A small workshop builds fighting robots to order for members of hobby clubs. A member wants a radio-controlled combat robot for the 150 g antweight class: quick, easy to steer, and able to throw an opponent of its own weight upward. It fights on a flat, hard arena floor, is itself thrown about, and often lands on its back.

It must pair with an ordinary 2.4 GHz hobby handset and stop by itself when the signal is lost. Event rules ask for one switch, worked from outside, that stops everything, and for a light that shows when the robot is live. The weapon must be held mechanically while the robot is carried and switched on, and released with the hand clear of it. The battery is charged outside the robot.

The maker has machine tools, sheet-metal and electronics benches, woodworking tools and several kinds of 3D printer. It buys in casting, moulding, laser cutting, coatings, circuit boards and hobby parts.

| Need | Target or limit |
|---|---|
| Yearly volume | 5 |
| Mass, ready to fight | 150 g at most |
| Length × width × height, weapon in any position | 165 × 140 × 60 mm at most |
| Energy of one hit | 5 J at least |
| Wait before the next hit | 1 s at most |
| Width of the strike | 40 mm at least |
| Driving | 1 m/s at least; turns on the spot |
| On its back | can still drive |
| Supply and bout | 7.4 V, 27 W on average, 3 min |
| Landing right way up | 100 N on one point of contact, nothing breaks |
| Battery change with hand tools | 5 min at most |

---

## What 150 g and 5 J ask for

A weapon that spins can gather its energy between hits: 5 J over 1 s is only 5 W. With a rotor inertia of about 6 × 10⁻⁶ kg m², half of it in steel teeth, 5 J needs √(2 × 5 / 6 × 10⁻⁶) = 1,290 rad/s, or 12,300 rpm.

A dead-stop hit is estimated at 1,100 N. A 100 N landing is 100 / (0.15 × 9.81) = 68 times the robot's weight, so even the 14.5 g battery then pushes with 10 N. Mass decides most of the choices below.

| Choice | Option | At the brief's limits | Result |
|---|---|---|---|
| Weapon | Powered lifter | 5 J in a 0.1 s stroke puts 50 W through gears that also take the blow | Rejected |
| | Toothed disc | Must be 40 mm thick to strike 40 mm wide | Becomes a bar |
| | Bar driven by belt | Spares the motor the blows, but needs two pulleys, a belt and a second bar bearing | Rejected |
| | Bar on the motor | No pulleys or belt; the motor takes blows until a second bar bearing spares it | Chosen |
| Drive | Four driven wheels | Two more gearmotors add 19 g | Rejected |
| | Two wheels, two skids | Nose must slide easily | Chosen |
| Shell | Folded aluminium, 0.4 mm | As heavy as 1 mm of ABS, and every rib, cradle and boss is a further piece | Rejected |
| | Printed ABS, 1 mm | Ribs can go where loads enter | Chosen |

## A bar between two uprights

The uprights stand 64 mm apart and are 5 mm thick, with 1.1 mm skins and webs between them. Without its bearing boss the bar is 56 mm long, 37 mm across and 11 mm thick. Each long edge carries five M3 screw heads at 10.5 mm pitch, which strike 4 × 10.5 + 5.5 = 47.5 mm wide. The front teeth rise, so they throw upward.

The teeth sweep a radius of 21.6 mm at their corners. That leaves 2.9 mm to the bulkhead and 3.4 mm to the floor. At 17,000 rpm and 1.2 m/s an opponent advances 2.1 mm between rows, against heads 3 mm high.

An outrunner of 2,300 rpm/V gives 0.029 N m at 7 A and 0.05 N m at 12 A. Reaching 5 J takes 6 × 10⁻⁶ × 1,290 / 0.029 = 0.27 s.

The bar has a volume of about 10 cm³: 10 g in nylon, 27 g in aluminium. Nylon it is, and the bar is a wear part. It is estimated to yield at 450 N on an end tooth. The near bearing, 50.2 mm from the motor's inner bearing, then carries 450 × 43.5 / 50.2 = 390 N, against a static rating near 430 N. It floats 0.5 mm each way on a stub axle, so print errors in width do not load it. The motor's own small bearings carry the far end: 450 × 48.7 / 50.2 = 440 N on the inner one, far above the static rating of its 3 × 7 × 3 mm size, so a second bar bearing must take this load.

Stub axle and motor lie in printed cradles, and the screws pass through 3.4 mm holes and only clamp. A printed pin through the right upright locks the bar. Its pull tab stays outside the upright. A spring arm 2 mm thick hooks behind the upright. Lifting its barb by 0.6 mm takes 2,200 × 1.2 × 2³ × 0.6 / (4 × 11.7³) = 2 N; with the barb's 55° face and a friction of 0.35, that asks a pull of 7 N at most, or 3,400 times the weight of the 0.21 g lock. A drop that hard would put 0.15 × 9.81 × 3,400 = 5,000 N through the chassis, 300 MPa under the head of a guard screw, and ABS gives way near 40 MPa. The 2 mm pin bends with the arm, so the catch lets go sooner; but even a third of 7 N would ask 100 MPa. An arm 1 mm thick would let go at 0.9 N, in a 1 m drop that stops within 4 mm. The robot weighs only 1.5 N, so one hand must hold it by the tail, clear of the bar, while the other pulls the lock.

## Steering on two skids, driving on two fins

The wheels carry about 41 percent of the weight. At a tyre friction of 0.85 and a half-track of 49 mm they give 0.60 N × 0.85 × 49 = 25 N mm to pivot. The skids, 112 mm from the pivot, resist with 0.87 N × 0.2 × 112 = 19 N mm in acetal. Printed ABS, at 0.35, would resist with 34 N mm and stop the turn.

Each tyre slips at about 3.3 N mm; its 30:1 gearmotor is good for 10 N mm and stalls at 39. At 900 rpm a 26 mm tyre runs at 1.2 m/s.

Each upright ends in a fin that reaches 50.5 mm above the floor. Overturned, the robot rests on the fins and tyres, and the teeth clear the floor by 6 mm.

In a knock the hub lands on a screw in the wheel guard, 0.3 mm away. Thrust pads meet the hub before the tyre can rub.

## Pieces and how they are made

At five a year no mould pays.

| Piece | Material | Process and what it asks |
|---|---|---|
| Chassis | ABS | Filament print on its belly; sloping ceilings and arched frames |
| Lid, motor clamp | ABS | Filament print, face down; ribs on the inside |
| Wheel hub | ABS | Filament print, bores upright |
| Weapon lock | ABS, orange | Filament print lying flat; layers run along the pin |
| Beater bar | PA12 | Powder print; bearing seat bored and stud hole reamed in one set-up |
| Bar adapter | 7075-T6 | Turned, drilled, black anodised |
| Stub axle | 7075-T6 | Turned from hexagon bar |
| Skid | Acetal | Turned in one set-up |
| Pads | Foam | Cut from sheet |
| Power board | FR4 | Two copper layers, not drawn |

Motors, weapon controller, receiver, battery, switch, connectors, bearing, tyres and screws are bought. The eight screws in skids, clamp and wheel guards are aluminium; steel ones would take the robot to about 151 g.

## Power and wires

The 250 mAh pack can give 18.7 A; the peak is 12 A for the weapon plus 2 A for stalled wheels. A screw switch, turned through the lid with a 2.5 mm key, feeds a 10 A time-lag weapon fuse and a 2 A drive fuse, neither of them drawn. The lamp stands 2.4 mm above the roof.

Motor, controller and power board are one soldered harness. The phase wires lie in a notch open at the top, so the motor lifts out with its leads on. No wire crosses a moving joint.

## Building and servicing

Melt in the inserts and fit the skids. Build the bar, motor and stub axle as one group, balance the rotor and lower the group into its cradles. Tighten the axle screw before the motor's four. Drop in the wheel drives, then fit guard screws and clamp. Electronics, battery and lid follow. Weigh every robot and test the failsafe in a closed box.

## Check against the brief

| Target | Verdict |
|---|---|
| 5 a year | Met: no piece needs a mould |
| 150 g | Not met once complete: 149 g as drawn, but fuses, stronger bar, bearings, sleeve and fin tips will add more than the 1 g to spare; where to win it back has to be worked out, and the robot weighed with them |
| 165 × 140 × 60 mm | Met: 146 × 125 × 50.5 mm |
| 5 J | Stored: about 8 J at a loaded 15,600 rpm. Not met in a dead stop: 5 J asks 1,100 × √(5 / 8) = 870 N, and an end tooth holds 450 N. A throw of 150 g upward isn't shown; it is to be tested with the stronger bar |
| 1 s | Met on paper: 0.27 s to 5 J; to be tested |
| Strike 40 mm | Met: 47.5 mm |
| 1 m/s, turns on the spot | 1.2 m/s unloaded, 25 against 19 N mm; to be tested |
| Drives on its back | To be tested; ABS fins will probably prevent a turn on the spot, and the teeth then strike downward; the fins must get acetal tips, and their strength in a fall be worked out |
| 7.4 V, 27 W, 3 min | Met on paper: 1.35 of 1.85 Wh |
| 100 N landing | To be tested; the boss over a skid sees 100 / 17.4 mm² = 5.8 MPa, but a landing on one wheel loads gearmotor shaft and guard, which have yet to be calculated |
| Battery in 5 min | To be tested; four lid screws each time, also to take the pack out for charging |
| Hobby handset, outside switch, light, signal loss | Handset, switch and light met; failsafe to be tested on each robot |
| Weapon held and released safely | To be tested: the lock's catch holds 7 N at most, and the chassis gives way before a drop on the right side can throw the lock out |

Still open: a dead-stop hit exceeds what the bar holds, and dents the motor's bearings. The bar must be made to hold 1,100 N, the near bearing and its upright 1,100 × 43.5 / 50.2 = 950 N, and a second bar bearing, to spare the motor, the 1,100 × 48.7 / 50.2 = 1,070 N of a blow on the far end tooth, 48.7 mm from the near bearing. A stiffer bar is hit harder, so dead stops at full speed must prove them all. A square hit from a like weapon will break the 1 mm skin, and the next can pierce the lithium pack and start a fire. The pack needs a tough sleeve, for which its box leaves 0.75 mm a side; a like hit on a dummy pack must show that it holds. With 1 g to spare, all these and the fuses and fin tips must win back their mass elsewhere. The robot does not fit a four-inch cube, so events with that rule are closed to it.

The stronger bar, its two bearings, the sleeve, the fuses and the fin tips are not drawn yet; no robot is released without them.

design.py (build123d, millimetres) builds the pieces and their assembly, and ends with product, the parts list, where each made piece names the folder of its shop programs. Its other words: bodies: what moves as one, the first standing still; joins: how the copies of a body hold; joints: a tree, each at 0 in the pose drawn; after: joints that move first; rolls: how it runs on the floor; cables: drawn only; order: each copy with the way it comes from, and how far; show: about six seconds of the product at work; comes_out: pulls right out; along: threaded on before the wire is fixed; limbs: a latch, tab or flap that bends as part of its piece; yearly: how many are made in a year; spec: the ratings, loads, sizes and flows of such a product; drives: what moves each axis; tools: tool points with their payload. Part 1 of 2:

FILE: design.py
"""Antweight (150 g) combat robot: printed body, direct-drive beater bar, two guarded rear wheels."""
from math import cos, radians, sin, tan

from build123d import *


# Axes; x runs from nose to tail, the weapon axis lies at x = 0
AXLE_Z = 25
WHEEL_X, WHEEL_D, WHEEL_W, WHEEL_Y = 110, 26, 11, 43.3
WHEEL_Z = WHEEL_D / 2
BAR_ANGLE = 32

# Body levels and widths
BELLY_Z, CREASE_Z, TOP_Z, TAIL_Z = 5, 20, 35, 20.4
INNER_Y, OUTER_Y, CREASE_Y, SKIRT_Y = 32, 37, 44.5, 57.5
FLANK_X, ROOF_X, ROOF_SLOPE = 8.5, 30.5, 12
WALL, FLOOR, COVER, RIB, GAP, LAND = 1, 0.8, 0.8, 0.9, 0.25, 0.8
SNUG = 0.15  # play on each side of a bought part in a printed pocket
FLOOR_Z = BELLY_Z + FLOOR
BULKHEAD_X, BULKHEAD_KNEE = 24.5, 28  # the wall behind the weapon leans back above its knee
TAIL_Y, TAIL_X, LID_END = 42.3, 121.4, 98.6
BACK_X, CORNER_Y = 117.2, 31.5  # the tail ends close behind the motors; only its corners reach back, for the clamp's screws
ROOT_X, ROOT_Z, ROOT_WALL = 17.5, 12.5, 1.6  # the uprights thin out behind and below their discs

# Uprights
DISC_R, FIN_TIP, FIN_SLOPE, FIN_RAKE, FIN_BLEND, RIM_BREAK = 17.5, (13.5, 50.5), 29, 13, 13, 0.6
AXLE_BORE, AXLE_SEAT = 7.6, 35
STATOR_SEAT, WASHER_D, WASHER_T = 34.5, 7, 0.5
SKIN, SOLID_RIM, WEB_SPAN, CELL_FLOOR, VENT = 1.1, 1.6, 12, 11, 1.5  # the uprights have two skins with webs between them
CRADLE_WALL, MOTOR_CRADLE, MOTOR_CRADLE_H = 2, (225, 115), 2  # seats under the weapon's two ends; the motor's start and sweep

# Wedges and skids
TIP_X, TIP_Y, RAMP_X, RAMP_Y, CORNER_X, NOTCH_Z = -12.5, 41.5, 5, 40.5, 3, 9
SKID_X, SKID_Y, SKID_R = 7, 43, 7
SKID_GRIP, SKID_PILOT, SKID_BOSS, SKID_RIB, SKID_RIB_L = 2, 5, 5, 1.2, 16

# Wheel guards
POD_X, POD_END, POD_PEAK_X, POD_PEAK_Z = 16, 74, 22.5, 27.8
FRAMES, FRAME_DEPTH, FRAME_FOOT, FRAME_ARCH = 5, 3.5, 3, 40  # ribs behind skirt and fairing; their arches print without support
GUARD_T, GUARD_END, GUARD_BULGE = 2.4, 120, 4.5
STAY_X, GUSSET = 94.5, 9  # a braced web props each guard just ahead of its tyre
THRUST_D, THRUST_PLAY = 7, 0.3  # pads on wall and guard meet the hub before the tyre can rub
BOSS_X, BOSS_D, BOSS_Y = 99, 8, 59.6

# Holes for M2 and M3 screws, and for M2 heat-set inserts
M2, M2_PITCH, M2_CLEAR, M2_PILOT, M2_HEAD, M2_BOSS, M2_INSERT, M2_SINK = 2, 0.4, 2.2, 1.7, 4.2, 4.4, 3, 4.5
M3, M3_PITCH, M3_CLEAR, M3_PILOT, M3_HEAD, M3_NUT, THIN_NUT_T = 3, 0.5, 3.2, 2.55, 6.2, 5.5, 1.5
UPRIGHT_CLEAR = 3.4  # ISO 273 medium for M3: stub axle and outrunner lie in their cradles, and the screws only clamp them
LID_CLEAR = 2.6  # ISO 273 coarse for M2: lid and chassis are two prints, and each shrinks by its own amount
SKID_CENTRE = (SKID_R**2 - M2_HEAD**2 / 4) ** 0.5 - BELLY_Z  # the rim of the screw's recess runs on the floor
LEAD_IN = 0.3

# Beater bar
BAR_END, BAR_R, BAR_T, BEAM_R, BAR_BREAK = 28, 18.5, 11, 12, 0.5
TEETH, TOOTH_PITCH = 5, 10.5
CHEEK_Y, CHEEK_T = 11, 4
TOOTH_L, TOOTH_BOSS, BOLTED_TOOTH_L = 8, 6, 5
NEAR_BLEND, FAR_BLEND, BELL_ROOM, ARM_GUSSET = 3, 2, 13.6, 3.4
SCREWED, BOLTED, NUT_SEAT = range(TEETH - 1), [TEETH - 1], BAR_R - BELL_ROOM - THIN_NUT_T
DOG_POCKET, DOG_DEPTH = 4.3, 2.4
BEARING_BORE, BEARING_D, BEARING_W, BEARING_LAND, BEARING_SHOULDER, BEARING_BOSS = 5, 13, 4, 7, 11, 17  # 695ZZ
BEARING_SEAT = BEARING_D - 0.05  # bored, for a press fit in nylon

# Stub axle, turned from hexagon bar; the bearing floats on its journal
STUB_HEX, STUB_FLANGE, STUB_COLLAR, STUB_FLOAT, STUB_JOURNAL = 13, 1.5, 0.3, 0.5, BEARING_BORE - 0.02
STUB_L = STUB_FLANGE + STUB_COLLAR + BEARING_W + 2 * STUB_FLOAT
BEARING_Y = INNER_Y - STUB_FLANGE - STUB_COLLAR - STUB_FLOAT

# Weapon lock: a square pin through the right upright into the end of the bar
LOCK_AT, LOCK_PIN, LOCK_DEPTH, LOCK_HOLE, LOCK_GRIP, LOCK_L, LOCK_TAB = (16, -2.5), 2, 3, 3, 2.8, 18, 8
LOCK_REACH = LOCK_DEPTH + INNER_Y - BAR_END
CATCH_W, CATCH_T, CATCH_BARB, CATCH_LEAD, CATCH_HOLD, CATCH_LIFT = 1.2, 2, 0.6, 30, 55, 4  # its spring arm, stiff enough to hold in a drop; the barb's two faces and its lift in degrees

# 2004 outrunner, measured from its base
MOTOR_D, MOTOR_L, BASE_T, CAN_FROM, CAN_TO, BELL_HUB_D = 26, 15, 4, 4.5, 12, 15
STATOR_D, STATOR_FROM, STATOR_L, SLOTS, POLES, TUBE_D, TUBE_TO = 20, 6, 4, 12, 14, 9, 11
MOTOR_SHAFT, MOTOR_PILOT, MOTOR_BEARING_D, MOTOR_BEARING_W, MOTOR_BEARINGS = 3, 2, 7, 3, (1.5, 8)
BASE_D = MOTOR_D + 1
BASE_CROSS, BASE_CLOCK, DOG_PITCH = (19, 16), 60, 12  # standard 16 x 19 M3 base and 12 mm M2 bell pattern
BASE_HOLES = [(BASE_CROSS[k % 2] / 2 * cos(radians(BASE_CLOCK + 90 * k)), BASE_CROSS[k % 2] / 2 * sin(radians(BASE_CLOCK + 90 * k))) for k in range(4)]
PHASE_PITCH, PHASE_NOTCH, NOTCH_FLOOR = 1.4, 2, 29
PHASE_Y = INNER_Y - PHASE_NOTCH / 2

# M5 propeller adapter and its round nut
FLANGE_D, FLANGE_T = 16, 2
STUD_D, STUD_PITCH, STUD_L, STUD_THREAD, STUD_CHAMFER, PILOT_DEPTH = 5, 0.8, 11, 8.5, 0.6, 3
STUD_SEAT = STUD_D + 0.05  # reamed in the same set-up as the bearing's seat
NUT_D, NUT_FLANGE, NUT_L, NUT_THREAD = 9.5, 11, 13, 8

# N20 gearmotor, measured back from its face
N20_W, N20_H, N20_BOX, N20_CAN, N20_TAGS = 12, 10, 9, 15, 7
N20_SHAFT, N20_FLAT, N20_SHAFT_L, N20_BOSS = 3, 2.5, 9.3, 3.9
N20_Y = TAIL_Y - WALL
N20_BACK = N20_Y - N20_BOX - N20_CAN
CLAMP_Y, CLAMP_PITCH, CLAMP_W, CLAMP_PILOT = 36.5, 16.8, 5.5, 6.4
CLAMP_Z = WHEEL_Z + N20_H / 2

# Wheels
RIM_D, CROWN, GROOVE_PITCH, SIPES = 20, 0.6, 2.5, 24
RIM_WALL, HUB_D, WEB_HOLE, BEAD, HUB_STOP, HUB_PLAY, STUB_BORE, TYRE_STRETCH = 0.9, 6, 5, 0.6, 0.6, 0.2, 3.6, 0.5
HUB_SEAT = N20_Y + N20_SHAFT_L - WHEEL_Y  # the shaft's end bottoms in the hub and so places the wheel

# Battery and its box
PACK, PACK_PLAY, BOX_RETURN, BELLY_PLATE = (20, 42, 10), 0.75, 4.5, 0.4
PACK_X, BOX_L, BOX_W = STAY_X - PACK_PLAY - PACK[0] / 2, PACK[0] + 2 * PACK_PLAY, PACK[1] + 2 * PACK_PLAY
PAD_T, PAD_FITTED, PAD_R = 2, 1.4, 2
PAD, MOTOR_PAD = (PACK[0] - 4, PACK[1] - 4), (6, 11)
LID_PAD_L, LID_PAD_H, LID_PAD_T, LID_PAD_X, LID_PAD_Y = 16, 6, 10, PACK_X + 1, 10
PAD_Z = FLOOR_Z + BELLY_PLATE
PACK_Z = PAD_Z + PAD_FITTED
MOTOR_PAD_Y = N20_BACK + N20_CAN / 2

# Lid, measured down the roof from its ridge
LID_LIP, LID_BEAM, KEY_HOLE, LAMP_HOLE, VENT_X, VENT_Y, VENT_L, VENT_W, VENT_PITCH = 2.4, 6, 5, 4.2, 52, 27, 20, 2, 4
POST_D, POST_HEAD, LID_WEB = 6, 4.4, 1.2
LID_PACK = (PACK_X - ROOF_X) / cos(radians(ROOF_SLOPE)) + 1
LID_SCREWS = [(x, side * y) for x, y in ((5, INNER_Y + LID_WEB / 2), (LID_PACK, BOX_W / 2 + POST_D / 2 + SNUG)) for side in (-1, 1)]

# Electrics
PH3, EH2 = (3, 2, 7.9, 4.5, 6, 0.55, 0.75), (2, 2.5, 7.5, 3.8, 6, 0.3, 1)  # JST sockets: pins, pitch, length, width, height, offset, drill
PLUG_PROUD, PIN_L = 1.5, 2.4
ESC_X, ESC_Y, ESC, TAPE = 52, 35, (23, 12, 4.5), (20, 9, 2)
RECEIVER_X, RECEIVER_Y, RECEIVER = 55, -23, (32, 19, 1)
MOTOR_OUTPUTS, RECEIVER_LEADS = [(12.3, -2), (12.3, -6.5)], [(3.5, -7.8), (9.9, 7), (12.5, 7)]  # left, right; pulse, plus, minus
SWITCH_W, SWITCH_H, SWITCH_EAR, SWITCH_SCREW_X, SWITCH_HOLES = 12.7, 6.4, 2, 2.8, [(-3.6, -3.8), (-3.6, 3.8)]
TAB_Y, TAB_L, TAB_W, TAB_T = 4, 3, 2.5, 0.6
XT_X, XT_Y, XT_W, XT_H, XT_PITCH, XT_SOCKET_L, XT_PLUG_L, XT_NOSE, XT_CUP, XT_BARB = 48, -3, 10.2, 5.2, 5, 9, 6, 5, 2.5, 0.35

# Power board, measured from the middle of its switch
BOARD_X, BOARD_Y, BOARD_Z, BOARD_FRONT, BOARD_REAR, BOARD_W, BOARD_T, BOARD_R, BOARD_REST, BOARD_BOSS = 44, 19, 9.8, -13, 26, 16, 0.8, 1, 20.5, 5.6
SOCKET_X, WIRE_HOLE, SIGNAL_HOLE = -10, 1.4, 0.8
PACK_HOLES, ESC_HOLES, PULSE_HOLE = [(12.5, -5.5), (16.5, -5.5)], [(23.8, 2.2), (23.8, -1.8)], (23.8, 6)  # plus, minus
LAMP_AT, LAMP_PITCH, LAMP_HOLE_D, LAMP_STAND = (17.5, -0.8), 2.54, 0.9, 15

UP = (Align.CENTER, Align.CENTER, Align.MIN)
DOWN = (Align.CENTER, Align.CENTER, Align.MAX)
ROOF = Plane((ROOF_X, 0, TOP_Z), x_dir=(cos(radians(ROOF_SLOPE)), 0, -sin(radians(ROOF_SLOPE))), z_dir=(sin(radians(ROOF_SLOPE)), 0, cos(radians(ROOF_SLOPE))))
SEAT = ROOF.offset(-LID_LIP)
WALL_LEAN = (CREASE_Y - OUTER_Y) / (TOP_Z - CREASE_Z)
SKIRT_LEAN = (SKIRT_Y - CREASE_Y) / (CREASE_Z - BELLY_Z)


def across(y):
    """The plane at y, with x and z as its axes; its normal points to -y."""
    return Plane.XZ.offset(-y)


def facet(a, b, c, inset=0):
    """The upward-facing plane through three corners, moved inward by inset."""
    normal = (Vector(b) - Vector(a)).cross(Vector(c) - Vector(a))
    return Plane(a, z_dir=normal if normal.Z > 0 else -normal).offset(-inset)


def wall_y(z, inset=0):
    return OUTER_Y + (TOP_Z - z) * WALL_LEAN - inset * (1 + WALL_LEAN**2) ** 0.5


def skirt_y(z, inset=0):
    return SKIRT_Y - (z - BELLY_Z) * SKIRT_LEAN - inset * (1 + SKIRT_LEAN**2) ** 0.5


def roof_z(x):
    return TOP_Z - (x - ROOF_X) * tan(radians(ROOF_SLOPE))


def block(x0, x1, y0, y1, z0, z1):
    return Solid.make_box(x1 - x0, y1 - y0, z1 - z0, Plane((x0, y0, z0)))


def flank(x0, x1, y0, top, inset=0):
    """The leaning side wall and the skirt below it, filled inward to y0."""
    bottom = FLOOR_Z if inset else BELLY_Z
    knee = CREASE_Z + (skirt_y(CREASE_Z, inset) - wall_y(CREASE_Z, inset)) / (SKIRT_LEAN - WALL_LEAN)
    with BuildPart() as part:
        with BuildSketch(Plane.YZ.offset(x0)):
            Polygon((0, bottom), (skirt_y(bottom, inset), bottom), (wall_y(knee, inset), knee), (wall_y(top, inset), top), (0, top), align=None)
        extrude(amount=x1 - x0)
        if y0:
            split(bisect_by=across(y0), keep=Keep.BOTTOM)
    return part.part


def wedge(y0, inset=0):
    """The nose wedge: a ramp, a large corner facet and a small one between them."""
    tip, corner, shoulder, crest = (TIP_X, TIP_Y, BELLY_Z), (CORNER_X, SKIRT_Y, BELLY_Z), (FLANK_X, CREASE_Y, CREASE_Z), (RAMP_X, RAMP_Y, CREASE_Z)
    ramp = (tip, (TIP_X, 0, BELLY_Z), crest)
    notch = facet(*ramp).intersect(facet(tip, corner, shoulder)).intersect(Plane.XY.offset(NOTCH_Z))
    with BuildPart() as part:
        add(flank(TIP_X, FLANK_X + 2 * inset, y0, TOP_Z, inset))
        split(bisect_by=Plane.XY.offset(CREASE_Z - inset), keep=Keep.BOTTOM)
        for corners in (ramp, (tip, corner, shoulder), (crest, shoulder, notch)):
            split(bisect_by=facet(*corners, inset), keep=Keep.BOTTOM)
    return part.part


def pod(inset=0):
    """The faceted fairing that carries the wheel guard out from the flank."""
    root, outer, peak = (POD_X, CREASE_Y, CREASE_Z), (POD_END, SKIRT_Y, CREASE_Z), (POD_PEAK_X, wall_y(POD_PEAK_Z), POD_PEAK_Z)
    with BuildPart() as part:
        with BuildSketch(Plane.XY.offset(FLOOR_Z if inset else BELLY_Z)):
            Polygon((POD_X, OUTER_Y + 1), (POD_END - inset, OUTER_Y + 1), (POD_END - inset, SKIRT_Y - inset), (POD_X, CREASE_Y - inset), align=None)
        extrude(amount=TOP_Z)
        split(bisect_by=facet(root, outer, peak, inset), keep=Keep.BOTTOM)
        split(bisect_by=facet(peak, outer, (POD_END, *peak[1:]), inset), keep=Keep.BOTTOM)
        split(bisect_by=ROOF.offset(-inset), keep=Keep.BOTTOM)
    return part.part


def bulkhead(inset=0):
    """All that lies behind the wall at the back of the weapon."""
    front, ridge, drop = BULKHEAD_X + inset, ROOF_X - WALL + inset, inset / 3
    with BuildPart() as part:
        with BuildSketch(across(0)):
            Polygon((front, BELLY_Z), (LID_END, BELLY_Z), (LID_END, TOP_Z), (ridge, TOP_Z), (ridge, TOP_Z - LAND - drop), (front, BULKHEAD_KNEE - drop), align=None)
        extrude(amount=-(SKIRT_Y if inset else INNER_Y))
    return part.part


def footed(hollow):
    """A hollow whose sloping sides end in a short upright land at the floor."""
    with BuildPart() as part:
        add(hollow)
        split(bisect_by=Plane.XY.offset(FLOOR_Z + LAND))
        extrude(part.faces().sort_by(Axis.Z)[0], amount=LAND)
    return part.part


def run(x):
    """How far down the roof x lies."""
    return (x - ROOF_X) / cos(radians(ROOF_SLOPE))


def lid_outline(gap=0):
    """The opening in the roof, or the lid that lies in it."""
    edge = [(run(ROOF_X) + gap, wall_y(TOP_Z - LAND, WALL)), (run(POD_END - WALL), wall_y(roof_z(POD_END) - LAND, WALL)), (run(POD_END + 2), N20_Y), (run(LID_END) - gap, N20_Y)]
    with BuildSketch() as sketch:
        Polygon(*[(x, gap - y) for x, y in edge], *[(x, y - gap) for x, y in edge[::-1]], align=None)
    return sketch.sketch


def upright_outline(inset=0):
    """The round weapon guard with its swept fin."""
    half, centre, r = (90 - FIN_RAKE - FIN_SLOPE) / 2, Vector(0, AXLE_Z), DISC_R - inset
    tip = Vector(*FIN_TIP) - Vector(inset / sin(radians(half)), 0).rotate(Axis.Z, FIN_SLOPE + half)

    def meets_disc(angle, which):
        way = Vector(-cos(radians(angle)), -sin(radians(angle)))
        foot = tip + way * (centre - tip).dot(way)
        return foot + way * which * (r**2 - (foot - centre).length ** 2) ** 0.5

    brow, nape = meets_disc(FIN_SLOPE, 1), meets_disc(90 - FIN_RAKE, -1)
    with BuildSketch() as outline:
        with BuildLine():
            Polyline(nape, tip, brow)
            ThreePointArc(brow, centre - (r, 0), centre - (0, r))
            ThreePointArc(centre - (0, r), centre + (r, 0), nape)
        make_face()
        fillet(outline.vertices().sort_by_distance(brow)[0], FIN_BLEND - inset)
    return outline.sketch


def upright():
    with BuildPart() as part:
        extrude(across(OUTER_Y) * upright_outline(), amount=OUTER_Y - INNER_Y)
        leading = [edge for edge in part.edges() if edge.bounding_box().size.Y < 0.01 and edge.bounding_box().min.X < -1]
        chamfer(leading, RIM_BREAK)
    return part.part


def upright_cells(y, web_count, islands):
    """The hollow of the upright whose middle lies at y, open to the bay; it stays solid round each island (x, z from the axle, radius)"""
    side = y / abs(y)
    with BuildSketch() as webs:
        with Locations((0, CELL_FLOOR + 2 * VENT)):
            with GridLocations(WEB_SPAN / (web_count - 1), 0, web_count, 1):
                Rectangle(RIB, TOP_Z, align=(Align.CENTER, Align.MIN))
        add(upright_outline(SOLID_RIM + VENT), mode=Mode.INTERSECT)
    with BuildSketch() as cells:
        add(upright_outline(SOLID_RIM))
        Rectangle(ROOT_X - RIB, TOP_Z - WALL, align=(Align.MIN, Align.MIN))
        with Locations((ROOT_X, CREASE_Z)):
            Rectangle(2 * VENT, 2 * VENT)
        Rectangle(4 * DISC_R, 2 * CELL_FLOOR, mode=Mode.SUBTRACT)
        add(webs.sketch, mode=Mode.SUBTRACT)
        for x, z, radius in islands:
            with Locations((x, AXLE_Z + z)):
                Circle(radius, mode=Mode.SUBTRACT)
    with BuildPart() as part:
        extrude(across(y) * cells.faces().sort_by(SortBy.AREA)[-1], amount=(OUTER_Y - INNER_Y) / 2 - SKIN, both=True)
        split(bisect_by=Plane((0, side * OUTER_Y, ROOT_Z + ROOT_WALL), z_dir=(0, -side, 1)))
    return part.part


def stub_cradle():
    """The hexagon seat of the stub axle's flange, open at the top"""
    with BuildPart() as part:
        with BuildSketch(across(-INNER_Y) * Pos(0, AXLE_Z)):
            RegularPolygon(STUB_HEX / 2 + CRADLE_WALL + 2 * STUB_FLANGE, 6, major_radius=False, rotation=30)
        with BuildSketch(across(STUB_FLANGE - INNER_Y) * Pos(0, AXLE_Z)):
            RegularPolygon(STUB_HEX / 2 + CRADLE_WALL, 6, major_radius=False, rotation=30)
        loft()
        split(bisect_by=Plane.XY.offset(AXLE_Z + CRADLE_WALL), keep=Keep.BOTTOM)
        with BuildSketch(across(-INNER_Y) * Pos(0, AXLE_Z)):
            RegularPolygon(STUB_HEX / 2 + SNUG, 6, major_radius=False, rotation=30)
            Trapezoid(STUB_HEX + 2 * SNUG, CRADLE_WALL, 110, align=(Align.CENTER, Align.MIN))
        extrude(amount=-STUB_FLANGE, mode=Mode.SUBTRACT)
    return part.part


def motor_cradle():
    """The ledge that the outrunner's base lies on"""
    (start, sweep), r = MOTOR_CRADLE, BASE_D / 2 + SNUG
    with BuildPart() as part:
        with BuildSketch(Plane((0, INNER_Y, AXLE_Z), x_dir=(cos(radians(start)), 0, sin(radians(start))), z_dir=(-sin(radians(start)), 0, cos(radians(start))))):
            Polygon((r, 0), (r, -MOTOR_CRADLE_H), (r + LAND, -MOTOR_CRADLE_H), (r + LAND + MOTOR_CRADLE_H, 0), align=None)
        revolve(axis=Axis((0, 0, AXLE_Z), (0, -1, 0)), revolution_arc=sweep)
    return part.part


def guard():
    """The plate outside the wheel, with the low boss of its tail screw."""
    def outline(x0):
        with BuildSketch() as sketch:
            with BuildLine():
                Polyline((GUARD_END, CREASE_Z), (x0, CREASE_Z), (x0, BELLY_Z), (GUARD_END, BELLY_Z))
                ThreePointArc((GUARD_END, BELLY_Z), (GUARD_END + GUARD_BULGE, WHEEL_Z), (GUARD_END, CREASE_Z))
            make_face()
        return sketch.sketch

    with BuildSketch() as crown:
        with BuildLine():
            for k in range(4):
                CenterArc((WHEEL_X, WHEEL_Z), BOSS_D / 2, 45 + 90 * k, 90)
        make_face()
    with BuildPart() as part:
        extrude(across(SKIRT_Y) * outline(POD_END), amount=GUARD_T)
        loft([across(SKIRT_Y) * outline(BOSS_X), across(BOSS_Y) * crown.sketch])
        # It is thickest at the stay, and thins out forward and under the boss
        thick, thin, tail = SKIRT_Y - GUARD_T, SKIRT_Y - WALL, GUARD_END + 2 * GUARD_BULGE
        with BuildSketch(Plane.XY.offset(BELLY_Z)):
            Polygon((POD_END, thick), (STAY_X, thick), (STAY_X - GUSSET, thin), (POD_END, thin), align=None)
            Polygon((BOSS_X, thick), (tail, thick), (tail, thin), (WHEEL_X, thin), align=None)
        extrude(amount=CREASE_Z, mode=Mode.SUBTRACT)
        # Stay, with a gusset in its corner at the guard
        add(block(STAY_X, STAY_X + WALL, TAIL_Y, thick, BELLY_Z, CREASE_Z))
        with BuildSketch(Plane.XY.offset(BELLY_Z)):
            Polygon((STAY_X, TAIL_Y), (STAY_X, SKIRT_Y), (STAY_X - GUSSET, SKIRT_Y), (STAY_X - GUSSET, thin), align=None)
        extrude(amount=FLOOR)
        # Thrust pads on each side of the hub
        for root, face in ((thin, WHEEL_Y + WHEEL_W + THRUST_PLAY), (TAIL_Y, WHEEL_Y - THRUST_PLAY)):
            for y, radius in ((root, THRUST_D / 2 + abs(root - face)), (face, THRUST_D / 2)):
                with BuildSketch(across(y) * Pos(WHEEL_X, WHEEL_Z)):
                    Circle(radius)
            loft()
    return part.part


def root_relief():
    """The hollow under an upright's disc, with a ceiling that needs no support."""
    y = INNER_Y + ROOT_WALL
    with BuildPart() as part:
        add([footed(wedge(y, WALL)), block(0, ROOT_X, y, OUTER_Y, FLOOR_Z, ROOT_Z)])
        split(bisect_by=across(OUTER_Y))
        split(bisect_by=Plane((0, OUTER_Y, ROOT_Z), z_dir=(0, -1, 1)), keep=Keep.BOTTOM)
    return part.part


def frame(x):
    """A rib behind skirt and fairing, whose top is a seat for the lid"""
    leg = CREASE_Y + (x - POD_X) * (SKIRT_Y - CREASE_Y) / (POD_END - POD_X) - FRAME_DEPTH
    seat_y, seat_z = wall_y(roof_z(x)) - FRAME_DEPTH, roof_z(x) - LID_LIP - LAND
    knee = min(CREASE_Z, seat_z - (leg - seat_y) * tan(radians(FRAME_ARCH)))
    with BuildPart() as part:
        with BuildSketch(Plane.YZ.offset(x)):
            Polygon((leg - FRAME_FOOT, FLOOR_Z), (SKIRT_Y, FLOOR_Z), (SKIRT_Y, TOP_Z), (seat_y, TOP_Z), (seat_y, seat_z), (leg, knee), (leg, FLOOR_Z + FRAME_FOOT), align=None)
        extrude(amount=-RIB)
    return part.part


def ribs():
    """What backs the skin: crossed ribs from the skid up to the upright, and the frames"""
    first = BULKHEAD_X + WALL
    with BuildPart() as part:
        add(block(FLANK_X + WALL - SKID_RIB, FLANK_X + WALL, INNER_Y + ROOT_WALL, SKIRT_Y, FLOOR_Z, CREASE_Z))
        with Locations((SKID_X, SKID_Y, FLOOR_Z)):
            Cylinder(SKID_BOSS / 2, SKID_PILOT, align=UP)
        with BuildSketch(across(SKID_Y + RIB / 2)):
            Polygon((SKID_X - SKID_RIB_L / 2, FLOOR_Z), (SKID_X + SKID_RIB_L / 2, FLOOR_Z), (FLANK_X + WALL, CREASE_Z), (SKID_X - SKID_RIB_L / 2, CREASE_Z), align=None)
        extrude(amount=RIB)
        add([frame(first + k * (POD_END - first) / FRAMES) for k in range(FRAMES)])
        add(half_skin(), mode=Mode.INTERSECT)
    return part.part


def half_skin():
    with BuildPart() as part:
        add([flank(FLANK_X, POD_END, INNER_Y, TOP_Z), bulkhead(), wedge(INNER_Y), pod()])
        add(block(POD_END, LID_END, 0, TAIL_Y, BELLY_Z, TOP_Z))
        split(bisect_by=ROOF, keep=Keep.BOTTOM)
        add([block(LID_END, x, y, TAIL_Y, BELLY_Z, TAIL_Z - COVER) for x, y in ((BACK_X, 0), (TAIL_X, CORNER_Y))])
    return part.part


def half_shell():
    with BuildPart() as part:
        add(half_skin())
        # Electronics bay, motor bay and the hollows of wedge and fairing
        add(footed(flank(BULKHEAD_X, POD_END - WALL, 0, TOP_Z, WALL)) & bulkhead(WALL), mode=Mode.SUBTRACT)
        add(footed(flank(FLANK_X + WALL, ROOF_X, OUTER_Y, TOP_Z, WALL)), mode=Mode.SUBTRACT)
        add(footed(flank(ROOT_X, ROOF_X, INNER_Y + ROOT_WALL, TOP_Z - WALL, WALL)), mode=Mode.SUBTRACT)
        add([footed(wedge(OUTER_Y, WALL)), pod(WALL)], mode=Mode.SUBTRACT)
        add([block(POD_END - WALL, x - WALL, y, N20_Y, FLOOR_Z, TOP_Z) for x, y in ((BACK_X, 0), (TAIL_X, CORNER_Y + WALL))], mode=Mode.SUBTRACT)
        add([upright(), guard()])
        add(root_relief(), mode=Mode.SUBTRACT)
        add(ribs())
        with Locations((SKID_X, SKID_Y, BELLY_Z)):
            Cylinder(M2_PILOT / 2, SKID_PILOT, align=UP, mode=Mode.SUBTRACT)
        # A vent from the wedge's hollow to the bay
        with Locations(Plane.YZ.offset(FLANK_X) * Pos(SKID_Y + SKID_BOSS + VENT, FLOOR_Z + 2 * VENT)):
            Cylinder(VENT, 2 * SKID_RIB, mode=Mode.SUBTRACT)
        # A brace from the battery box backs the stay and carries the lid's rear corner
        with BuildSketch(Plane.YZ.offset(STAY_X)):
            Polygon((BOX_W / 2, FLOOR_Z), (N20_Y, FLOOR_Z), (N20_Y, TOP_Z), (N20_Y - 2 * RIB, TOP_Z), (N20_Y - 2 * RIB, CREASE_Z - FRAME_FOOT), (N20_Y - GUSSET, FLOOR_Z + FRAME_FOOT), (BOX_W / 2, FLOOR_Z + FRAME_FOOT), align=None)
        add(split(extrude(amount=RIB, mode=Mode.PRIVATE), SEAT, Keep.BOTTOM, mode=Mode.PRIVATE))
        # Cradle for a 10 x 12 N20 gearmotor: two beds, side cheeks, an end stop and the clamp's bosses
        side, bed = BACK_X - WALL - WHEEL_X, WHEEL_Z - N20_H / 2
        add(block(WHEEL_X - side, WHEEL_X + side, N20_Y - 1.5, N20_Y, FLOOR_Z, bed))
        add(block(WHEEL_X - side - RIB, WHEEL_X + side + RIB, N20_BACK - 2 * SNUG - RIB, N20_BACK + 2, FLOOR_Z, WHEEL_Z + 1))
        add(block(WHEEL_X - side, WHEEL_X + side, N20_BACK - 2 * SNUG, N20_BACK + 2, bed, TOP_Z), mode=Mode.SUBTRACT)
        add(block(WHEEL_X - side, WHEEL_X + side, 0, N20_BACK, bed + 2, TOP_Z), mode=Mode.SUBTRACT)
        for way in (-1, 1):
            x = WHEEL_X + way * CLAMP_PITCH / 2
            with Locations((x, CLAMP_Y, CLAMP_Z - CLAMP_PILOT)):
                Cylinder(M2_BOSS / 2, CLAMP_PILOT, align=UP)
            with Locations((x, CLAMP_Y, FLOOR_Z)):
                Cone(M2_BOSS / 3, M2_BOSS / 2, CLAMP_Z - CLAMP_PILOT - FLOOR_Z, align=UP)
            with Locations((WHEEL_X + way * (side + RIB / 2), N20_Y, FLOOR_Z)):
                Box(RIB, N20_BOX, CLAMP_Z - FLOOR_Z, align=(Align.CENTER, Align.MAX, Align.MIN))
            with Locations((x, CLAMP_Y, CLAMP_Z)):
                Hole(M2_PILOT / 2, CLAMP_PILOT)
        with BuildSketch(across(WHEEL_Y)):
            SlotCenterPoint((WHEEL_X, TAIL_Z), (WHEEL_X, WHEEL_Z), N20_BOSS + 2 * SNUG)
        extrude(amount=WHEEL_Y - N20_Y, mode=Mode.SUBTRACT)
        with Locations((TAIL_X, CLAMP_Y, CLAMP_Z)):
            Box(4 * WALL, CLAMP_W + 2 * GAP, TAIL_Z, align=UP, mode=Mode.SUBTRACT)
        # Pilot hole of the tail screw
        with Locations(across(BOSS_Y) * Pos(WHEEL_X, WHEEL_Z)):
            Cylinder(M3_PILOT / 2, BOSS_Y - WHEEL_Y - WHEEL_W, align=UP, mode=Mode.SUBTRACT)
    return part.part


def battery_box():
    """Two end walls with returns; they reach up to the lid and carry it"""
    with BuildPart() as part:
        with BuildSketch(Plane.XY.offset(FLOOR_Z)):
            with Locations((PACK_X, 0)):
                Rectangle(BOX_L + 2 * RIB, BOX_W + 2 * RIB)
                Rectangle(BOX_L, BOX_W, mode=Mode.SUBTRACT)
                Rectangle(2 * BOX_L, BOX_W - 2 * BOX_RETURN, mode=Mode.SUBTRACT)
        extrude(amount=TOP_Z)
        split(bisect_by=SEAT, keep=Keep.BOTTOM)
        chamfer([e for top in part.faces().filter_by(SEAT) for e in top.edges() if abs(e.center().X - PACK_X) < (BOX_L + RIB / 2) / 2 and abs(e.center().Y) < (BOX_W + RIB / 2) / 2], LEAD_IN)
        with Locations((PACK_X, 0, FLOOR_Z)):
            Box(BOX_L, BOX_W, BELLY_PLATE, align=UP)
    return part.part


def lid_bosses():
    """Short bosses, each on a web: from the bulkhead in front, from the battery box behind"""
    drop = POST_HEAD + (POST_D - LID_WEB) / 2
    with BuildPart() as part:
        with Locations(SEAT):
            with Locations(*LID_SCREWS):
                Cylinder(POST_D / 2, POST_HEAD, align=DOWN)
                with Locations((0, 0, -POST_HEAD)):
                    Cone(LID_WEB / 2, POST_D / 2, drop - POST_HEAD, align=DOWN)
        for run_down, y in LID_SCREWS:
            top, tip = (SEAT.from_local_coords((run_down, y, -depth)) for depth in (0, drop))
            if top.X < POD_END:
                root = BULKHEAD_X + WALL
                with BuildSketch(across(y)):
                    Polygon((root, tip.Z - (tip.X + LID_WEB - root)), (tip.X + LID_WEB, tip.Z), (top.X, top.Z), (ROOF_X, TOP_Z - LAND), (root, TOP_Z - LAND), align=None)
            else:
                root = (BOX_W / 2 + RIB / 2) * y / abs(y)
                with BuildSketch(Plane.YZ.offset(tip.X)):
                    Polygon((root, FLOOR_Z), (y, FLOOR_Z), (y + (y - root) / 3, tip.Z), (y, top.Z - LAND), (root, top.Z - LAND), align=None)
            extrude(amount=LID_WEB / 2, both=True)
    return part.part


def lock_place():
    """The floor of the lock's hole in the bar, with the pin's axis as y."""
    return Pos((WEAPON * Pos(LOCK_AT[0], BAR_END - LOCK_DEPTH, LOCK_AT[1])).position)


def make_chassis():
    lock = lock_place().position
    with BuildPart() as part:
        add(half_shell())
        mirror(about=Plane.XZ)
        # A rib in the middle of the bulkhead carries the lid's front edge
        with BuildSketch(across(RIB / 2)):
            Polygon((BULKHEAD_X + WALL, FLOOR_Z), (BULKHEAD_X + FRAME_DEPTH, FLOOR_Z), (BULKHEAD_X + FRAME_DEPTH, BULKHEAD_KNEE - FRAME_FOOT), (ROOF_X + FRAME_FOOT / 2, TOP_Z - FRAME_DEPTH),
                    (ROOF_X + FRAME_FOOT / 2, TOP_Z - LAND), (ROOF_X - WALL / 2, TOP_Z - LAND), (BULKHEAD_X + WALL, BULKHEAD_KNEE - LAND), align=None)
        extrude(amount=RIB)
        add([battery_box(), lid_bosses()])
        extrude(ROOF * lid_outline(), amount=-LID_LIP, mode=Mode.SUBTRACT)
        with Locations(SEAT):
            with Locations(*LID_SCREWS):
                Hole(M2_INSERT / 2, POST_HEAD)
        # Cells in the uprights, and the seats of the weapon's two ends
        middle = (INNER_Y + OUTER_Y) / 2
        add(upright_cells(-middle, 3, [(0, 0, STUB_HEX / 2)]), mode=Mode.SUBTRACT)
        add(upright_cells(middle, 2, [(0, 0, BASE_CROSS[1] / 2 - RIB), (lock.X, lock.Z - AXLE_Z, LOCK_HOLE), *[(x, z, M3_HEAD / 2 + RIB) for x, z in BASE_HOLES]]), mode=Mode.SUBTRACT)
        add([stub_cradle(), motor_cradle()])
        # Counterbore of the axle screw
        with Locations(across(-OUTER_Y) * Pos(0, AXLE_Z)):
            CounterBoreHole(UPRIGHT_CLEAR / 2, AXLE_BORE / 2, OUTER_Y - AXLE_SEAT + WASHER_T, OUTER_Y - INNER_Y)
        # Outrunner's screws, with a sleeve where one passes the wedge, and its shaft end
        sleeve = Solid.make_cylinder(M3_HEAD / 2 + RIB, SKIRT_Y, across(SKIRT_Y + OUTER_Y).shift_origin((BASE_HOLES[3][0], SKIRT_Y + OUTER_Y, AXLE_Z + BASE_HOLES[3][1])))
        add(sleeve & half_skin())
        with Locations(across(INNER_Y) * Pos(0, AXLE_Z)):
            Hole(MOTOR_BEARING_D / 2, OUTER_Y - INNER_Y)
            with Locations(*BASE_HOLES):
                Hole(UPRIGHT_CLEAR / 2, OUTER_Y - INNER_Y)
        with Locations(across(STATOR_SEAT) * Pos(0, AXLE_Z)):
            with Locations(*BASE_HOLES):
                Cylinder(M3_HEAD / 2, SKIRT_Y - STATOR_SEAT, align=DOWN, mode=Mode.SUBTRACT)
        # The phase wires' notch is open at the top, so that the motor lifts out with its leads on
        with Locations((BULKHEAD_X, PHASE_Y, NOTCH_FLOOR)):
            Box(ROOF_X - BULKHEAD_X + GAP, PHASE_NOTCH, TOP_Z, align=(Align.MIN, Align.CENTER, Align.MIN), mode=Mode.SUBTRACT)
        # Hole for the weapon lock
        with Locations(across(INNER_Y) * Pos(lock.X, lock.Z)):
            Hole(LOCK_GRIP / 2, LOCK_L)
        # Stand of the power board
        with BuildSketch(Plane.XY.offset(FLOOR_Z)):
            with Locations((BOARD_X, BOARD_Y)):
                with Locations((SWITCH_SCREW_X, 0), (BOARD_REST, 0)):
                    Rectangle(RIB, BOARD_W / 2)
                with Locations(*SWITCH_HOLES):
                    Circle(BOARD_BOSS / 2)
                    Circle(M2_INSERT / 2, mode=Mode.SUBTRACT)
        extrude(amount=BOARD_Z - FLOOR_Z)
        # The joined XT30 snaps in on its edge between two fingers, and lifts out to be parted
        inside, top = XT_H / 2 + SNUG, XT_W + XT_BARB
        with BuildSketch(Plane.YZ.offset(XT_X - XT_SOCKET_L / 2) * Pos(XT_Y, FLOOR_Z)):
            Polygon((inside, 0), (inside + RIB, 0), (inside + RIB, top + 2 * LAND), (inside, top + 2 * LAND), (XT_H / 2 - XT_BARB, top), (inside, XT_W - SNUG), align=None)
            mirror(about=Plane.YZ)
        extrude(amount=XT_SOCKET_L / 4, both=True)
    return part.part


def make_lid():
    length = BOX_L / cos(radians(ROOF_SLOPE)) + RIB
    with BuildPart() as part:
        extrude(lid_outline(GAP), amount=-LID_LIP)
        extrude(Plane.XY.offset(-COVER) * lid_outline(GAP + RIB), amount=-LID_LIP, mode=Mode.SUBTRACT)
        # Over the battery: a deep beam ahead of it and one behind, tied by ribs that lie on the box's ends
        with Locations((LID_PACK, 0)):
            with GridLocations(0, BOX_W + 2 * RIB, 1, 2):
                Box(length + RIB, 2 * RIB, LID_LIP, align=DOWN)
            with GridLocations(0, 2 * (LID_PAD_Y + GAP) + LID_PAD_T + RIB, 1, 2):
                Box(length, RIB, LID_LIP, align=DOWN)
        for way in (-1, 1):
            with BuildSketch(Plane.YZ.offset(LID_PACK + way * length / 2)):
                end, free = BOX_W / 2, BOX_W / 2 - BOX_RETURN - 2 * GAP
                Polygon((-end, 0), (-end, -LID_LIP), (-free, -LID_LIP), (1 - free, -LID_BEAM), (free - 1, -LID_BEAM), (free, -LID_LIP), (end, -LID_LIP), (end, 0), align=None)
            extrude(amount=RIB / 2, both=True)
        with Locations(*LID_SCREWS):
            Cylinder(POST_D / 2, LID_LIP, align=DOWN)
            CounterSinkHole(LID_CLEAR / 2, M2_SINK / 2, counter_sink_angle=90)
        # Key hole over the switch, the power lamp's hole, and slots over the weapon controller and the receiver's lamps
        with Locations((run(BOARD_X + SWITCH_SCREW_X), BOARD_Y)):
            Hole(KEY_HOLE / 2)
        with Locations((run(BOARD_X + LAMP_AT[0]), BOARD_Y + LAMP_AT[1])):
            Hole(LAMP_HOLE / 2)
        with BuildSketch():
            with Locations((run(VENT_X), -VENT_Y), (run(VENT_X), VENT_Y + VENT_PITCH)):
                with GridLocations(0, VENT_PITCH, 1, 3):
                    SlotOverall(VENT_L, VENT_W)
        extrude(amount=-COVER, mode=Mode.SUBTRACT)
    return part.part


def make_motor_clamp():
    depth, front, rear = TAIL_Z - CLAMP_Z, LID_END + GAP - WHEEL_X, TAIL_X - WHEEL_X
    with BuildPart() as part:
        add([block(front, BACK_X - WHEEL_X, 0, TAIL_Y, -COVER, 0), block(front, rear, CORNER_Y, TAIL_Y, -COVER, 0)])
        with Locations((-CLAMP_PITCH / 2, 0), (MOTOR_PAD[0] / 2 + RIB, 0)):
            Box(RIB, CLAMP_Y, depth - GAP, align=(Align.CENTER, Align.MIN, Align.MAX))
        add(block(front, rear, CLAMP_Y - CLAMP_W / 2, CLAMP_Y + CLAMP_W / 2, -depth, 0))
        with Locations((0, CLAMP_Y)):
            with GridLocations(CLAMP_PITCH, 0, 2, 1):
                CounterSinkHole(M2_CLEAR / 2, M2_SINK / 2, counter_sink_angle=90)
        # The land of the foam pad that presses the gearmotor into its cradle
        with Locations((0, MOTOR_PAD_Y)):
            Box(*MOTOR_PAD, depth - PAD_FITTED, align=DOWN)
        # The tongue closes the shaft's slot and locates the clamp
        with Locations((0, TAIL_Y - WALL / 2 + 0.05)):
            Box(N20_BOSS, WALL - 0.1, TAIL_Z - WHEEL_Z - N20_BOSS / 2 - GAP, align=DOWN)
        mirror(about=Plane.XZ)
    return part.part


def make_skid():
    with BuildPart() as part:
        with Locations((0, 0, SKID_CENTRE)):
            Sphere(SKID_R)
        split(bisect_by=Plane.XY, keep=Keep.BOTTOM)
        # Sunk screw
        Hole(M2_CLEAR / 2, BELLY_Z)
        with Locations((0, 0, -SKID_GRIP)):
            Cylinder(M2_HEAD / 2, BELLY_Z, align=DOWN, mode=Mode.SUBTRACT)
    return part.part


def tooth_places(teeth):
    """The given teeth of both rows, counted from the left; the second row balances the first"""
    return [Location((way * BAR_R, (k - (TEETH - 1) / 2) * TOOTH_PITCH, 0), (0, way * 90, 0)) for way in (-1, 1) for k in teeth]


def make_beater_bar():
    far, near = CHEEK_Y + CHEEK_T, CHEEK_T - BAR_END
    with BuildPart() as part:
        with BuildSketch() as outline:
            Rectangle(2 * BAR_R, 2 * BAR_END)
            chamfer(outline.vertices(), 2 * BAR_BREAK)
        extrude(amount=BAR_T / 2, both=True)
        with BuildSketch() as window:
            with Locations((0, (near + CHEEK_Y) / 2)):
                Rectangle(2 * BEAM_R, CHEEK_Y - near)
            fillet(window.vertices().group_by(Axis.Y)[0], NEAR_BLEND)
            fillet(window.vertices().group_by(Axis.Y)[-1], FAR_BLEND)
        extrude(amount=BAR_T, both=True, mode=Mode.SUBTRACT)
        chamfer([e for e in part.edges().filter_by(Axis.Y) if abs(e.center().X) > BAR_R - 0.01], BAR_BREAK)
        # The two arms wrap round the bell and grow out of the cheek on gussets
        with BuildSketch():
            Polygon((0, far), (BELL_ROOM - ARM_GUSSET, far), (BELL_ROOM, far + ARM_GUSSET), (BELL_ROOM, BAR_END - BAR_BREAK), (BELL_ROOM + BAR_BREAK, BAR_END), (0, BAR_END), align=None)
        revolve(axis=Axis.Y, mode=Mode.SUBTRACT)
        # Teeth form their own tight thread through beam and boss; those beside the bell are bolted to a sunk nut
        with Locations(*tooth_places(SCREWED)):
            Cylinder(TOOTH_BOSS / 2, TOOTH_L, align=DOWN)
            Hole(M3_PILOT / 2, TOOTH_L + 2 * M3_PITCH)
        with Locations(*tooth_places(BOLTED)):
            Hole(M3_CLEAR / 2, BOLTED_TOOTH_L)
        with BuildSketch(*[place * Pos(0, 0, -NUT_SEAT) for place in tooth_places(BOLTED)]):
            RegularPolygon(M3_NUT / 2 + SNUG, 6, major_radius=False, rotation=30)
        extrude(amount=-2 * THIN_NUT_T, mode=Mode.SUBTRACT)
        # Stud hole, pockets for the screw heads that drive the bar, and the lock's holes
        with Locations(Plane((0, far, 0), x_dir=(1, 0, 0), z_dir=(0, 1, 0))):
            CounterSinkHole(STUD_SEAT / 2, STUD_SEAT / 2 + LEAD_IN, CHEEK_T, 90)
            with GridLocations(DOG_PITCH, 0, 2, 1):
                Hole(DOG_POCKET / 2, DOG_DEPTH)
        with Locations(across(BAR_END)):
            with Locations(LOCK_AT, (-LOCK_AT[0], -LOCK_AT[1])):
                Cylinder(LOCK_HOLE / 2, LOCK_DEPTH, align=UP, mode=Mode.SUBTRACT)
        # The boss brings the 695 bearing close to the upright; it tapers into the beams, and a web closes it behind the bearing
        with BuildSketch(across(-BAR_END)):
            Polygon((-BEAM_R, -BAR_T / 2), (0, -BEARING_BOSS / 2 - BAR_BREAK), (BEAM_R, -BAR_T / 2), (BEAM_R, BAR_T / 2), (0, BEARING_BOSS / 2 + BAR_BREAK), (-BEAM_R, BAR_T / 2), align=None)
        extrude(amount=-CHEEK_T)
        with Locations(across(-BEARING_Y)):
            Cylinder(BEARING_BOSS / 2, BEARING_Y + near, align=DOWN)
            CounterSinkHole(BEARING_SEAT / 2, BEARING_D / 2 + LEAD_IN, BEARING_W, 90)
            CounterBoreHole(BEARING_BORE / 2 + STUB_FLOAT, BEARING_SHOULDER / 2, BEARING_W + STUB_COLLAR, BEARING_Y + near)
    return part.part


def make_bar_adapter():
    tip = FLANGE_T + STUD_L
    with BuildPart() as part:
        with BuildSketch(Plane.XZ):
            Polygon((MOTOR_SHAFT / 2 + LEAD_IN, 0), (FLANGE_D / 2, 0), (FLANGE_D / 2, FLANGE_T - LEAD_IN), (FLANGE_D / 2 - LEAD_IN, FLANGE_T),
                    (STUD_D / 2, FLANGE_T), (STUD_D / 2, tip - STUD_CHAMFER), (STUD_D / 2 - STUD_CHAMFER, tip), (0, tip),
                    (0, PILOT_DEPTH + MOTOR_SHAFT / 2 / tan(radians(59))), (MOTOR_SHAFT / 2, PILOT_DEPTH), (MOTOR_SHAFT / 2, LEAD_IN), align=None)
        revolve(axis=Axis.Z)
        with Locations((0, 0, FLANGE_T)):
            with GridLocations(DOG_PITCH, 0, 2, 1):
                Hole(M2_CLEAR / 2)
    return part.part


def make_stub_axle():  # the flange takes the blow's moment into the upright; the collar can touch the inner ring only
    collar = STUB_FLANGE + STUB_COLLAR
    with BuildPart() as part:
        with BuildSketch():
            RegularPolygon(STUB_HEX / 2, 6, major_radius=False)
        extrude(amount=STUB_FLANGE)
        Cylinder(BEARING_LAND / 2, collar, align=UP)
        Cylinder(STUB_JOURNAL / 2, STUB_L, align=UP)
        chamfer(part.edges().sort_by(Axis.Z)[-1], LEAD_IN)
        Hole(M3 / 2)
    return part.part


def catch_root():
    """Where the underside of the lock's spring arm meets its tab."""
    return Vector(LOCK_PIN / 2, LOCK_L, TOP_Z + GAP - lock_place().position.Z)


def make_weapon_lock():  # its spring arm passes over the upright and hooks behind it; it is pulled in the arena, after switching on
    under, drop = catch_root().Z, GAP + CATCH_BARB
    heel = LOCK_REACH - SNUG
    barb = heel - drop / tan(radians(CATCH_HOLD))
    nose = barb - drop / tan(radians(CATCH_LEAD))
    with BuildPart() as part:
        with BuildSketch(Plane.YZ) as outline:
            Rectangle(LOCK_L + LOCK_PIN, LOCK_PIN, align=(Align.MIN, Align.CENTER))
            chamfer(outline.vertices().group_by(Axis.X)[0], LEAD_IN)
            with Locations((LOCK_L + LOCK_TAB / 2, (LOCK_TAB - LOCK_PIN) / 2)):
                RectangleRounded(LOCK_TAB, LOCK_TAB, 2)
                Circle(LOCK_TAB / 4, mode=Mode.SUBTRACT)
        extrude(amount=LOCK_PIN / 2, both=True)
        # The arm is narrower than the pin, to clear the upright's disc
        with BuildSketch(Plane.YZ.offset(LOCK_PIN / 2)):
            Polygon((nose, under), (barb, under - drop), (heel, under), (LOCK_L + LOCK_PIN / 2, under), (LOCK_L + LOCK_PIN / 2, under + CATCH_T), (nose, under + CATCH_T), align=None)
        extrude(amount=-CATCH_W)
    return part.part


def d_section(play=0):
    """The N20's 3 mm shaft, 2.5 over its flat."""
    with BuildSketch() as sketch:
        Circle((N20_SHAFT + play) / 2)
        with Locations((0, N20_FLAT + play / 2 - N20_SHAFT / 2)):
            Rectangle(N20_SHAFT, N20_SHAFT, align=(Align.CENTER, Align.MIN), mode=Mode.SUBTRACT)
    return sketch.sketch

def make_wheel_hub():
    rim, inside, middle = RIM_D / 2, RIM_D / 2 - RIM_WALL, WHEEL_W / 2
    with BuildPart() as part:
        with BuildSketch(Plane.XZ):
            Polygon((0, 0), (rim - LEAD_IN, 0), (rim, LEAD_IN), (rim, middle - 2 * BEAD), (rim + BEAD, middle - BEAD / 2), (rim + BEAD, middle + BEAD / 2), (rim, middle + 2 * BEAD),
                    (rim, WHEEL_W), (inside, WHEEL_W), (inside, COVER), (HUB_D / 2, COVER), (HUB_D / 2, WHEEL_W), (0, WHEEL_W), align=None)
        revolve(axis=Axis.Z)
        # Spokes with holes between them, a D bore whose floor has a vent for the glue, and a bore that runs clear of the tail screw and lands on it in a knock
        with PolarLocations((HUB_D / 2 + inside) / 2, 4, 45):
            Box(inside - HUB_D / 2 + 0.6, RIM_WALL, WHEEL_W / 3, align=UP)
        with PolarLocations((HUB_D / 2 + inside) / 2, 4):
            Hole(WEB_HOLE / 2)
        extrude(d_section(HUB_PLAY), amount=HUB_SEAT, mode=Mode.SUBTRACT)
        Hole(VENT / 2)
        Cone((N20_SHAFT + HUB_PLAY) / 2 + LEAD_IN, (N20_SHAFT + HUB_PLAY) / 2 - 0.6, LEAD_IN + 0.6, align=UP, mode=Mode.SUBTRACT)
        with Locations((0, 0, WHEEL_W)):
            CounterSinkHole(STUB_BORE / 2, STUB_BORE / 2 + LEAD_IN, WHEEL_W - HUB_SEAT - HUB_STOP, 90)
    return part.part


def socket_pins(size):
    pins, pitch = size[:2]
    return [((k - (pins - 1) / 2) * pitch, 0) for k in range(pins)]


def lamp_pins():
    return [(LAMP_AT[0] + way * LAMP_PITCH / 2, LAMP_AT[1]) for way in (1, -1)]


def make_power_board():
    with BuildPart() as part:
        with BuildSketch():
            with Locations(((BOARD_FRONT + BOARD_REAR) / 2, 0)):
                RectangleRounded(BOARD_REAR - BOARD_FRONT, BOARD_W, BOARD_R)
        extrude(amount=BOARD_T)
        for places, d in ((SWITCH_HOLES, M2_CLEAR), (PACK_HOLES + ESC_HOLES, WIRE_HOLE), ([PULSE_HOLE], SIGNAL_HOLE), (lamp_pins(), LAMP_HOLE_D)):
            with Locations(*places):
                Hole(d / 2)
        with Locations(SUPPLY_SOCKET):
            with Locations(*socket_pins(PH3)):
                Hole(PH3[-1] / 2)
    return part.part


def foam_pad(size, thickness):  # drawn as cut; fitted, it is squeezed by about a third
    with BuildPart() as part:
        with BuildSketch():
            RectangleRounded(*size, PAD_R)
        extrude(amount=thickness)
    return part.part


def make_battery_pad():
    return foam_pad(PAD, PAD_T)


def lid_pad_corners():
    """A wedge: the roof's slope on top, level below; the middle of its top is the origin."""
    x, drop = LID_PAD_L / 2, LID_PAD_L / 2 * tan(radians(ROOF_SLOPE))
    return [(-x, drop), (-x, -LID_PAD_H), (x, -LID_PAD_H), (x, -drop)]


def make_lid_pad():  # drawn as cut; fitted, it is squeezed by about 1 mm
    with BuildPart() as part:
        with BuildSketch():
            Polygon(*lid_pad_corners(), align=None)
        extrude(amount=LID_PAD_T)
    return part.part


def make_motor_pad():
    return foam_pad(MOTOR_PAD, PAD_T)


# Bought parts

def make_tyre():
    outer, shoulder, bore, middle = WHEEL_D / 2, WHEEL_D / 2 - CROWN, (RIM_D - TYRE_STRETCH) / 2, WHEEL_W / 2
    with BuildPart() as part:
        with BuildSketch(Plane.XZ) as section:
            with BuildLine():
                Polyline((shoulder, WHEEL_W), (bore, WHEEL_W), (bore, middle + 2 * BEAD), (bore + BEAD, middle + BEAD / 2), (bore + BEAD, middle - BEAD / 2), (bore, middle - 2 * BEAD), (bore, 0), (shoulder, 0))
                ThreePointArc((shoulder, 0), (outer, middle), (shoulder, WHEEL_W))
            make_face()
            fillet(section.vertices().group_by(Axis.X)[-1], 0.5)
            with Locations((outer, middle)):
                with GridLocations(0, GROOVE_PITCH, 1, 3):
                    Rectangle(1.2, 0.5, mode=Mode.SUBTRACT)
        revolve(axis=Axis.Z)
        for length, start in ((2.7, 0), (1.6, 180 / SIPES)):
            with Locations((0, 0, 0), (0, 0, WHEEL_W)):
                with PolarLocations(outer, SIPES, start):
                    Box(1.7, 0.45, 2 * length, mode=Mode.SUBTRACT)
    return part.part


def make_motor_base():
    with BuildPart() as part:
        Cylinder(BASE_D / 2, BASE_T, align=UP)
        chamfer(part.edges().filter_by(GeomType.CIRCLE), 0.5)
        with PolarLocations(MOTOR_D / 2 + 4, 4, BASE_CLOCK + 45):
            Cylinder(5.5, BASE_T, align=UP, mode=Mode.SUBTRACT)
        Cylinder(TUBE_D / 2, TUBE_TO, align=UP)
        with Locations((0, 0, TUBE_TO)):
            CounterBoreHole(MOTOR_BEARING_D / 2 - 0.5, MOTOR_BEARING_D / 2, MOTOR_BEARING_W)
        Cylinder(MOTOR_BEARING_D / 2, MOTOR_BEARINGS[0] + MOTOR_BEARING_W, align=UP, mode=Mode.SUBTRACT)
        with Locations(*BASE_HOLES):
            Hole(1.5)
    return part.part


def make_motor_stator():
    with BuildPart() as part:
        with BuildSketch(Plane.XY.offset(STATOR_FROM)):
            Circle(STATOR_D / 2)
            Circle(STATOR_D / 2 - 0.8, mode=Mode.SUBTRACT)
            with PolarLocations(STATOR_D / 2, SLOTS, 180 / SLOTS):
                Rectangle(3, 1.2, mode=Mode.SUBTRACT)
            with PolarLocations(7.5, SLOTS):
                Rectangle(4.4, 1.4)
            Circle(5.6)
            Circle(TUBE_D / 2, mode=Mode.SUBTRACT)
        extrude(amount=STATOR_L)
    return part.part


def make_motor_winding():
    with BuildPart() as coil:
        with BuildSketch(Plane.YZ.offset(6)):
            with Locations((0, STATOR_FROM + STATOR_L / 2)):
                RectangleRounded(3, STATOR_L + 2.8, 1.3)
                Rectangle(1.4, STATOR_L, mode=Mode.SUBTRACT)
        extrude(amount=2.9)
    with BuildPart() as part:
        with Locations((0, 0, STATOR_FROM - 1.2)):
            Cylinder(6.6, 0.8, align=UP)
            Cylinder(5.6, 0.8, align=UP, mode=Mode.SUBTRACT)
        with PolarLocations(0, SLOTS):
            add(coil.part)
    return part.part


def make_motor_magnet_ring():
    with BuildPart() as part:
        with BuildSketch(Plane.XY.offset(STATOR_FROM - 0.5)):
            Circle(MOTOR_D / 2 - 0.5)
            Circle(STATOR_D / 2 + 0.3, mode=Mode.SUBTRACT)
            with PolarLocations(STATOR_D / 2 + 1, POLES):
                Rectangle(4, 1.3, mode=Mode.SUBTRACT)
        extrude(amount=STATOR_L + 1)
        with BuildSketch(Plane.XY.offset(CAN_FROM)):
            Circle(MOTOR_D / 2)
            Circle(MOTOR_D / 2 - 1, mode=Mode.SUBTRACT)
        extrude(amount=CAN_TO - CAN_FROM)
    return part.part


def make_motor_bell():
    rim, hub = MOTOR_D / 2, BELL_HUB_D / 2
    with BuildPart() as spokes:
        with BuildSketch(Plane.XZ):
            Polygon((hub - 1, CAN_TO), (rim - 0.8, CAN_TO), (rim - 0.8, CAN_TO + 1.7), (hub, MOTOR_L), (hub - 1, MOTOR_L), align=None)
        extrude(amount=0.8, both=True)
    with BuildPart() as part:
        with BuildSketch(Plane.XZ):
            Polygon((rim - 2.6, CAN_TO), (rim, CAN_TO), (rim, CAN_TO + 0.8), (rim - 0.5, CAN_TO + 1.3), (rim - 2.6, CAN_TO + 1.3), align=None)
            Polygon((MOTOR_SHAFT / 2, TUBE_TO), (2.1, TUBE_TO), (2.1, CAN_TO), (hub, CAN_TO), (hub, MOTOR_L), (MOTOR_SHAFT / 2, MOTOR_L), align=None)
        revolve(axis=Axis.Z)
        for start in (35, 55):
            with PolarLocations(0, 4, start):
                add(spokes.part)
        with Locations((0, 0, MOTOR_L)):
            with GridLocations(DOG_PITCH, 0, 2, 1):
                Hole(1)
    return part.part


def make_motor_shaft():
    with BuildPart() as part:
        with Locations((0, 0, 0.3)):
            Cylinder(MOTOR_SHAFT / 2, MOTOR_L + MOTOR_PILOT - 0.3, align=UP)
        chamfer(part.edges().filter_by(GeomType.CIRCLE), 0.2)
        with Locations((0, 0, MOTOR_BEARINGS[0] - 0.1)):
            Cylinder(2.3, 0.5, align=DOWN)
    return part.part


def ring(bore, d, width):
    with BuildPart() as part:
        Cylinder(d / 2, width, align=UP)
        Hole(bore / 2)
    return part.part


def make_prop_nut():
    with BuildPart() as part:
        Cylinder(NUT_D / 2, NUT_L, align=UP)
        fillet(part.edges().sort_by(Axis.Z)[-1], 3.5)
        Cylinder(NUT_FLANGE / 2, 1, align=UP)
        Cylinder(STUD_D / 2, NUT_THREAD, align=UP, mode=Mode.SUBTRACT)
        with Locations(Plane.YZ * Pos(0, NUT_L - 3.2)):
            Hole(1)
    return part.part


def make_gearmotor_gearbox():
    with BuildPart() as part:
        with Locations(*[(0, 0, -z) for z in (0, 4.2, N20_BOX - 0.8)]):
            Box(N20_W, N20_H, 0.8, align=DOWN)
        with Locations((4.3, 3.3), (-4.3, -3.3)):
            Cylinder(1.1, N20_BOX, align=DOWN)
        with Locations((2.2, -1.5, -0.8), (-2.4, 1.4, -2.4), (2.2, -1.5, -5), (-2.4, 1.4, -6.6)):
            Cylinder(3.1, 1.2, align=DOWN)
        with Locations((2.2, -1.5), (-2.4, 1.4)):
            Cylinder(1, N20_BOX, align=DOWN)
        Cylinder(N20_BOSS / 2, 0.6, align=UP)
        Hole(N20_SHAFT / 2 + 0.02, 4.2)
        with GridLocations(9, 0, 2, 1):
            Hole(0.8, 0.8)
    return part.part


def make_gearmotor_can():
    back = -N20_BOX - N20_CAN
    with BuildPart() as part:
        with BuildSketch(Plane.XY.offset(back)):
            Circle(N20_W / 2)
            Rectangle(N20_W, N20_H, mode=Mode.INTERSECT)
        extrude(amount=N20_CAN)
        with Locations((0, 0, back)):
            Cylinder(2.5, 1.2, align=DOWN)
            with GridLocations(N20_TAGS, 0, 2, 1):
                Box(0.4, 1.5, 2, align=DOWN)
    return part.part


def make_gearmotor_shaft():
    with BuildPart() as part:
        with Locations((0, 0, 1.4)):
            Cylinder(N20_SHAFT / 2, 5.5, align=DOWN)
        extrude(d_section(), amount=N20_SHAFT_L)
    return part.part


def make_battery():
    with BuildPart() as part:
        Box(*PACK, align=UP)
        fillet(part.edges(), 1.2)
    return part.part


def make_weapon_controller():
    with BuildPart() as part:
        Box(*ESC, align=UP)
        fillet(part.edges().filter_by(Axis.X), 1.5)
    return part.part
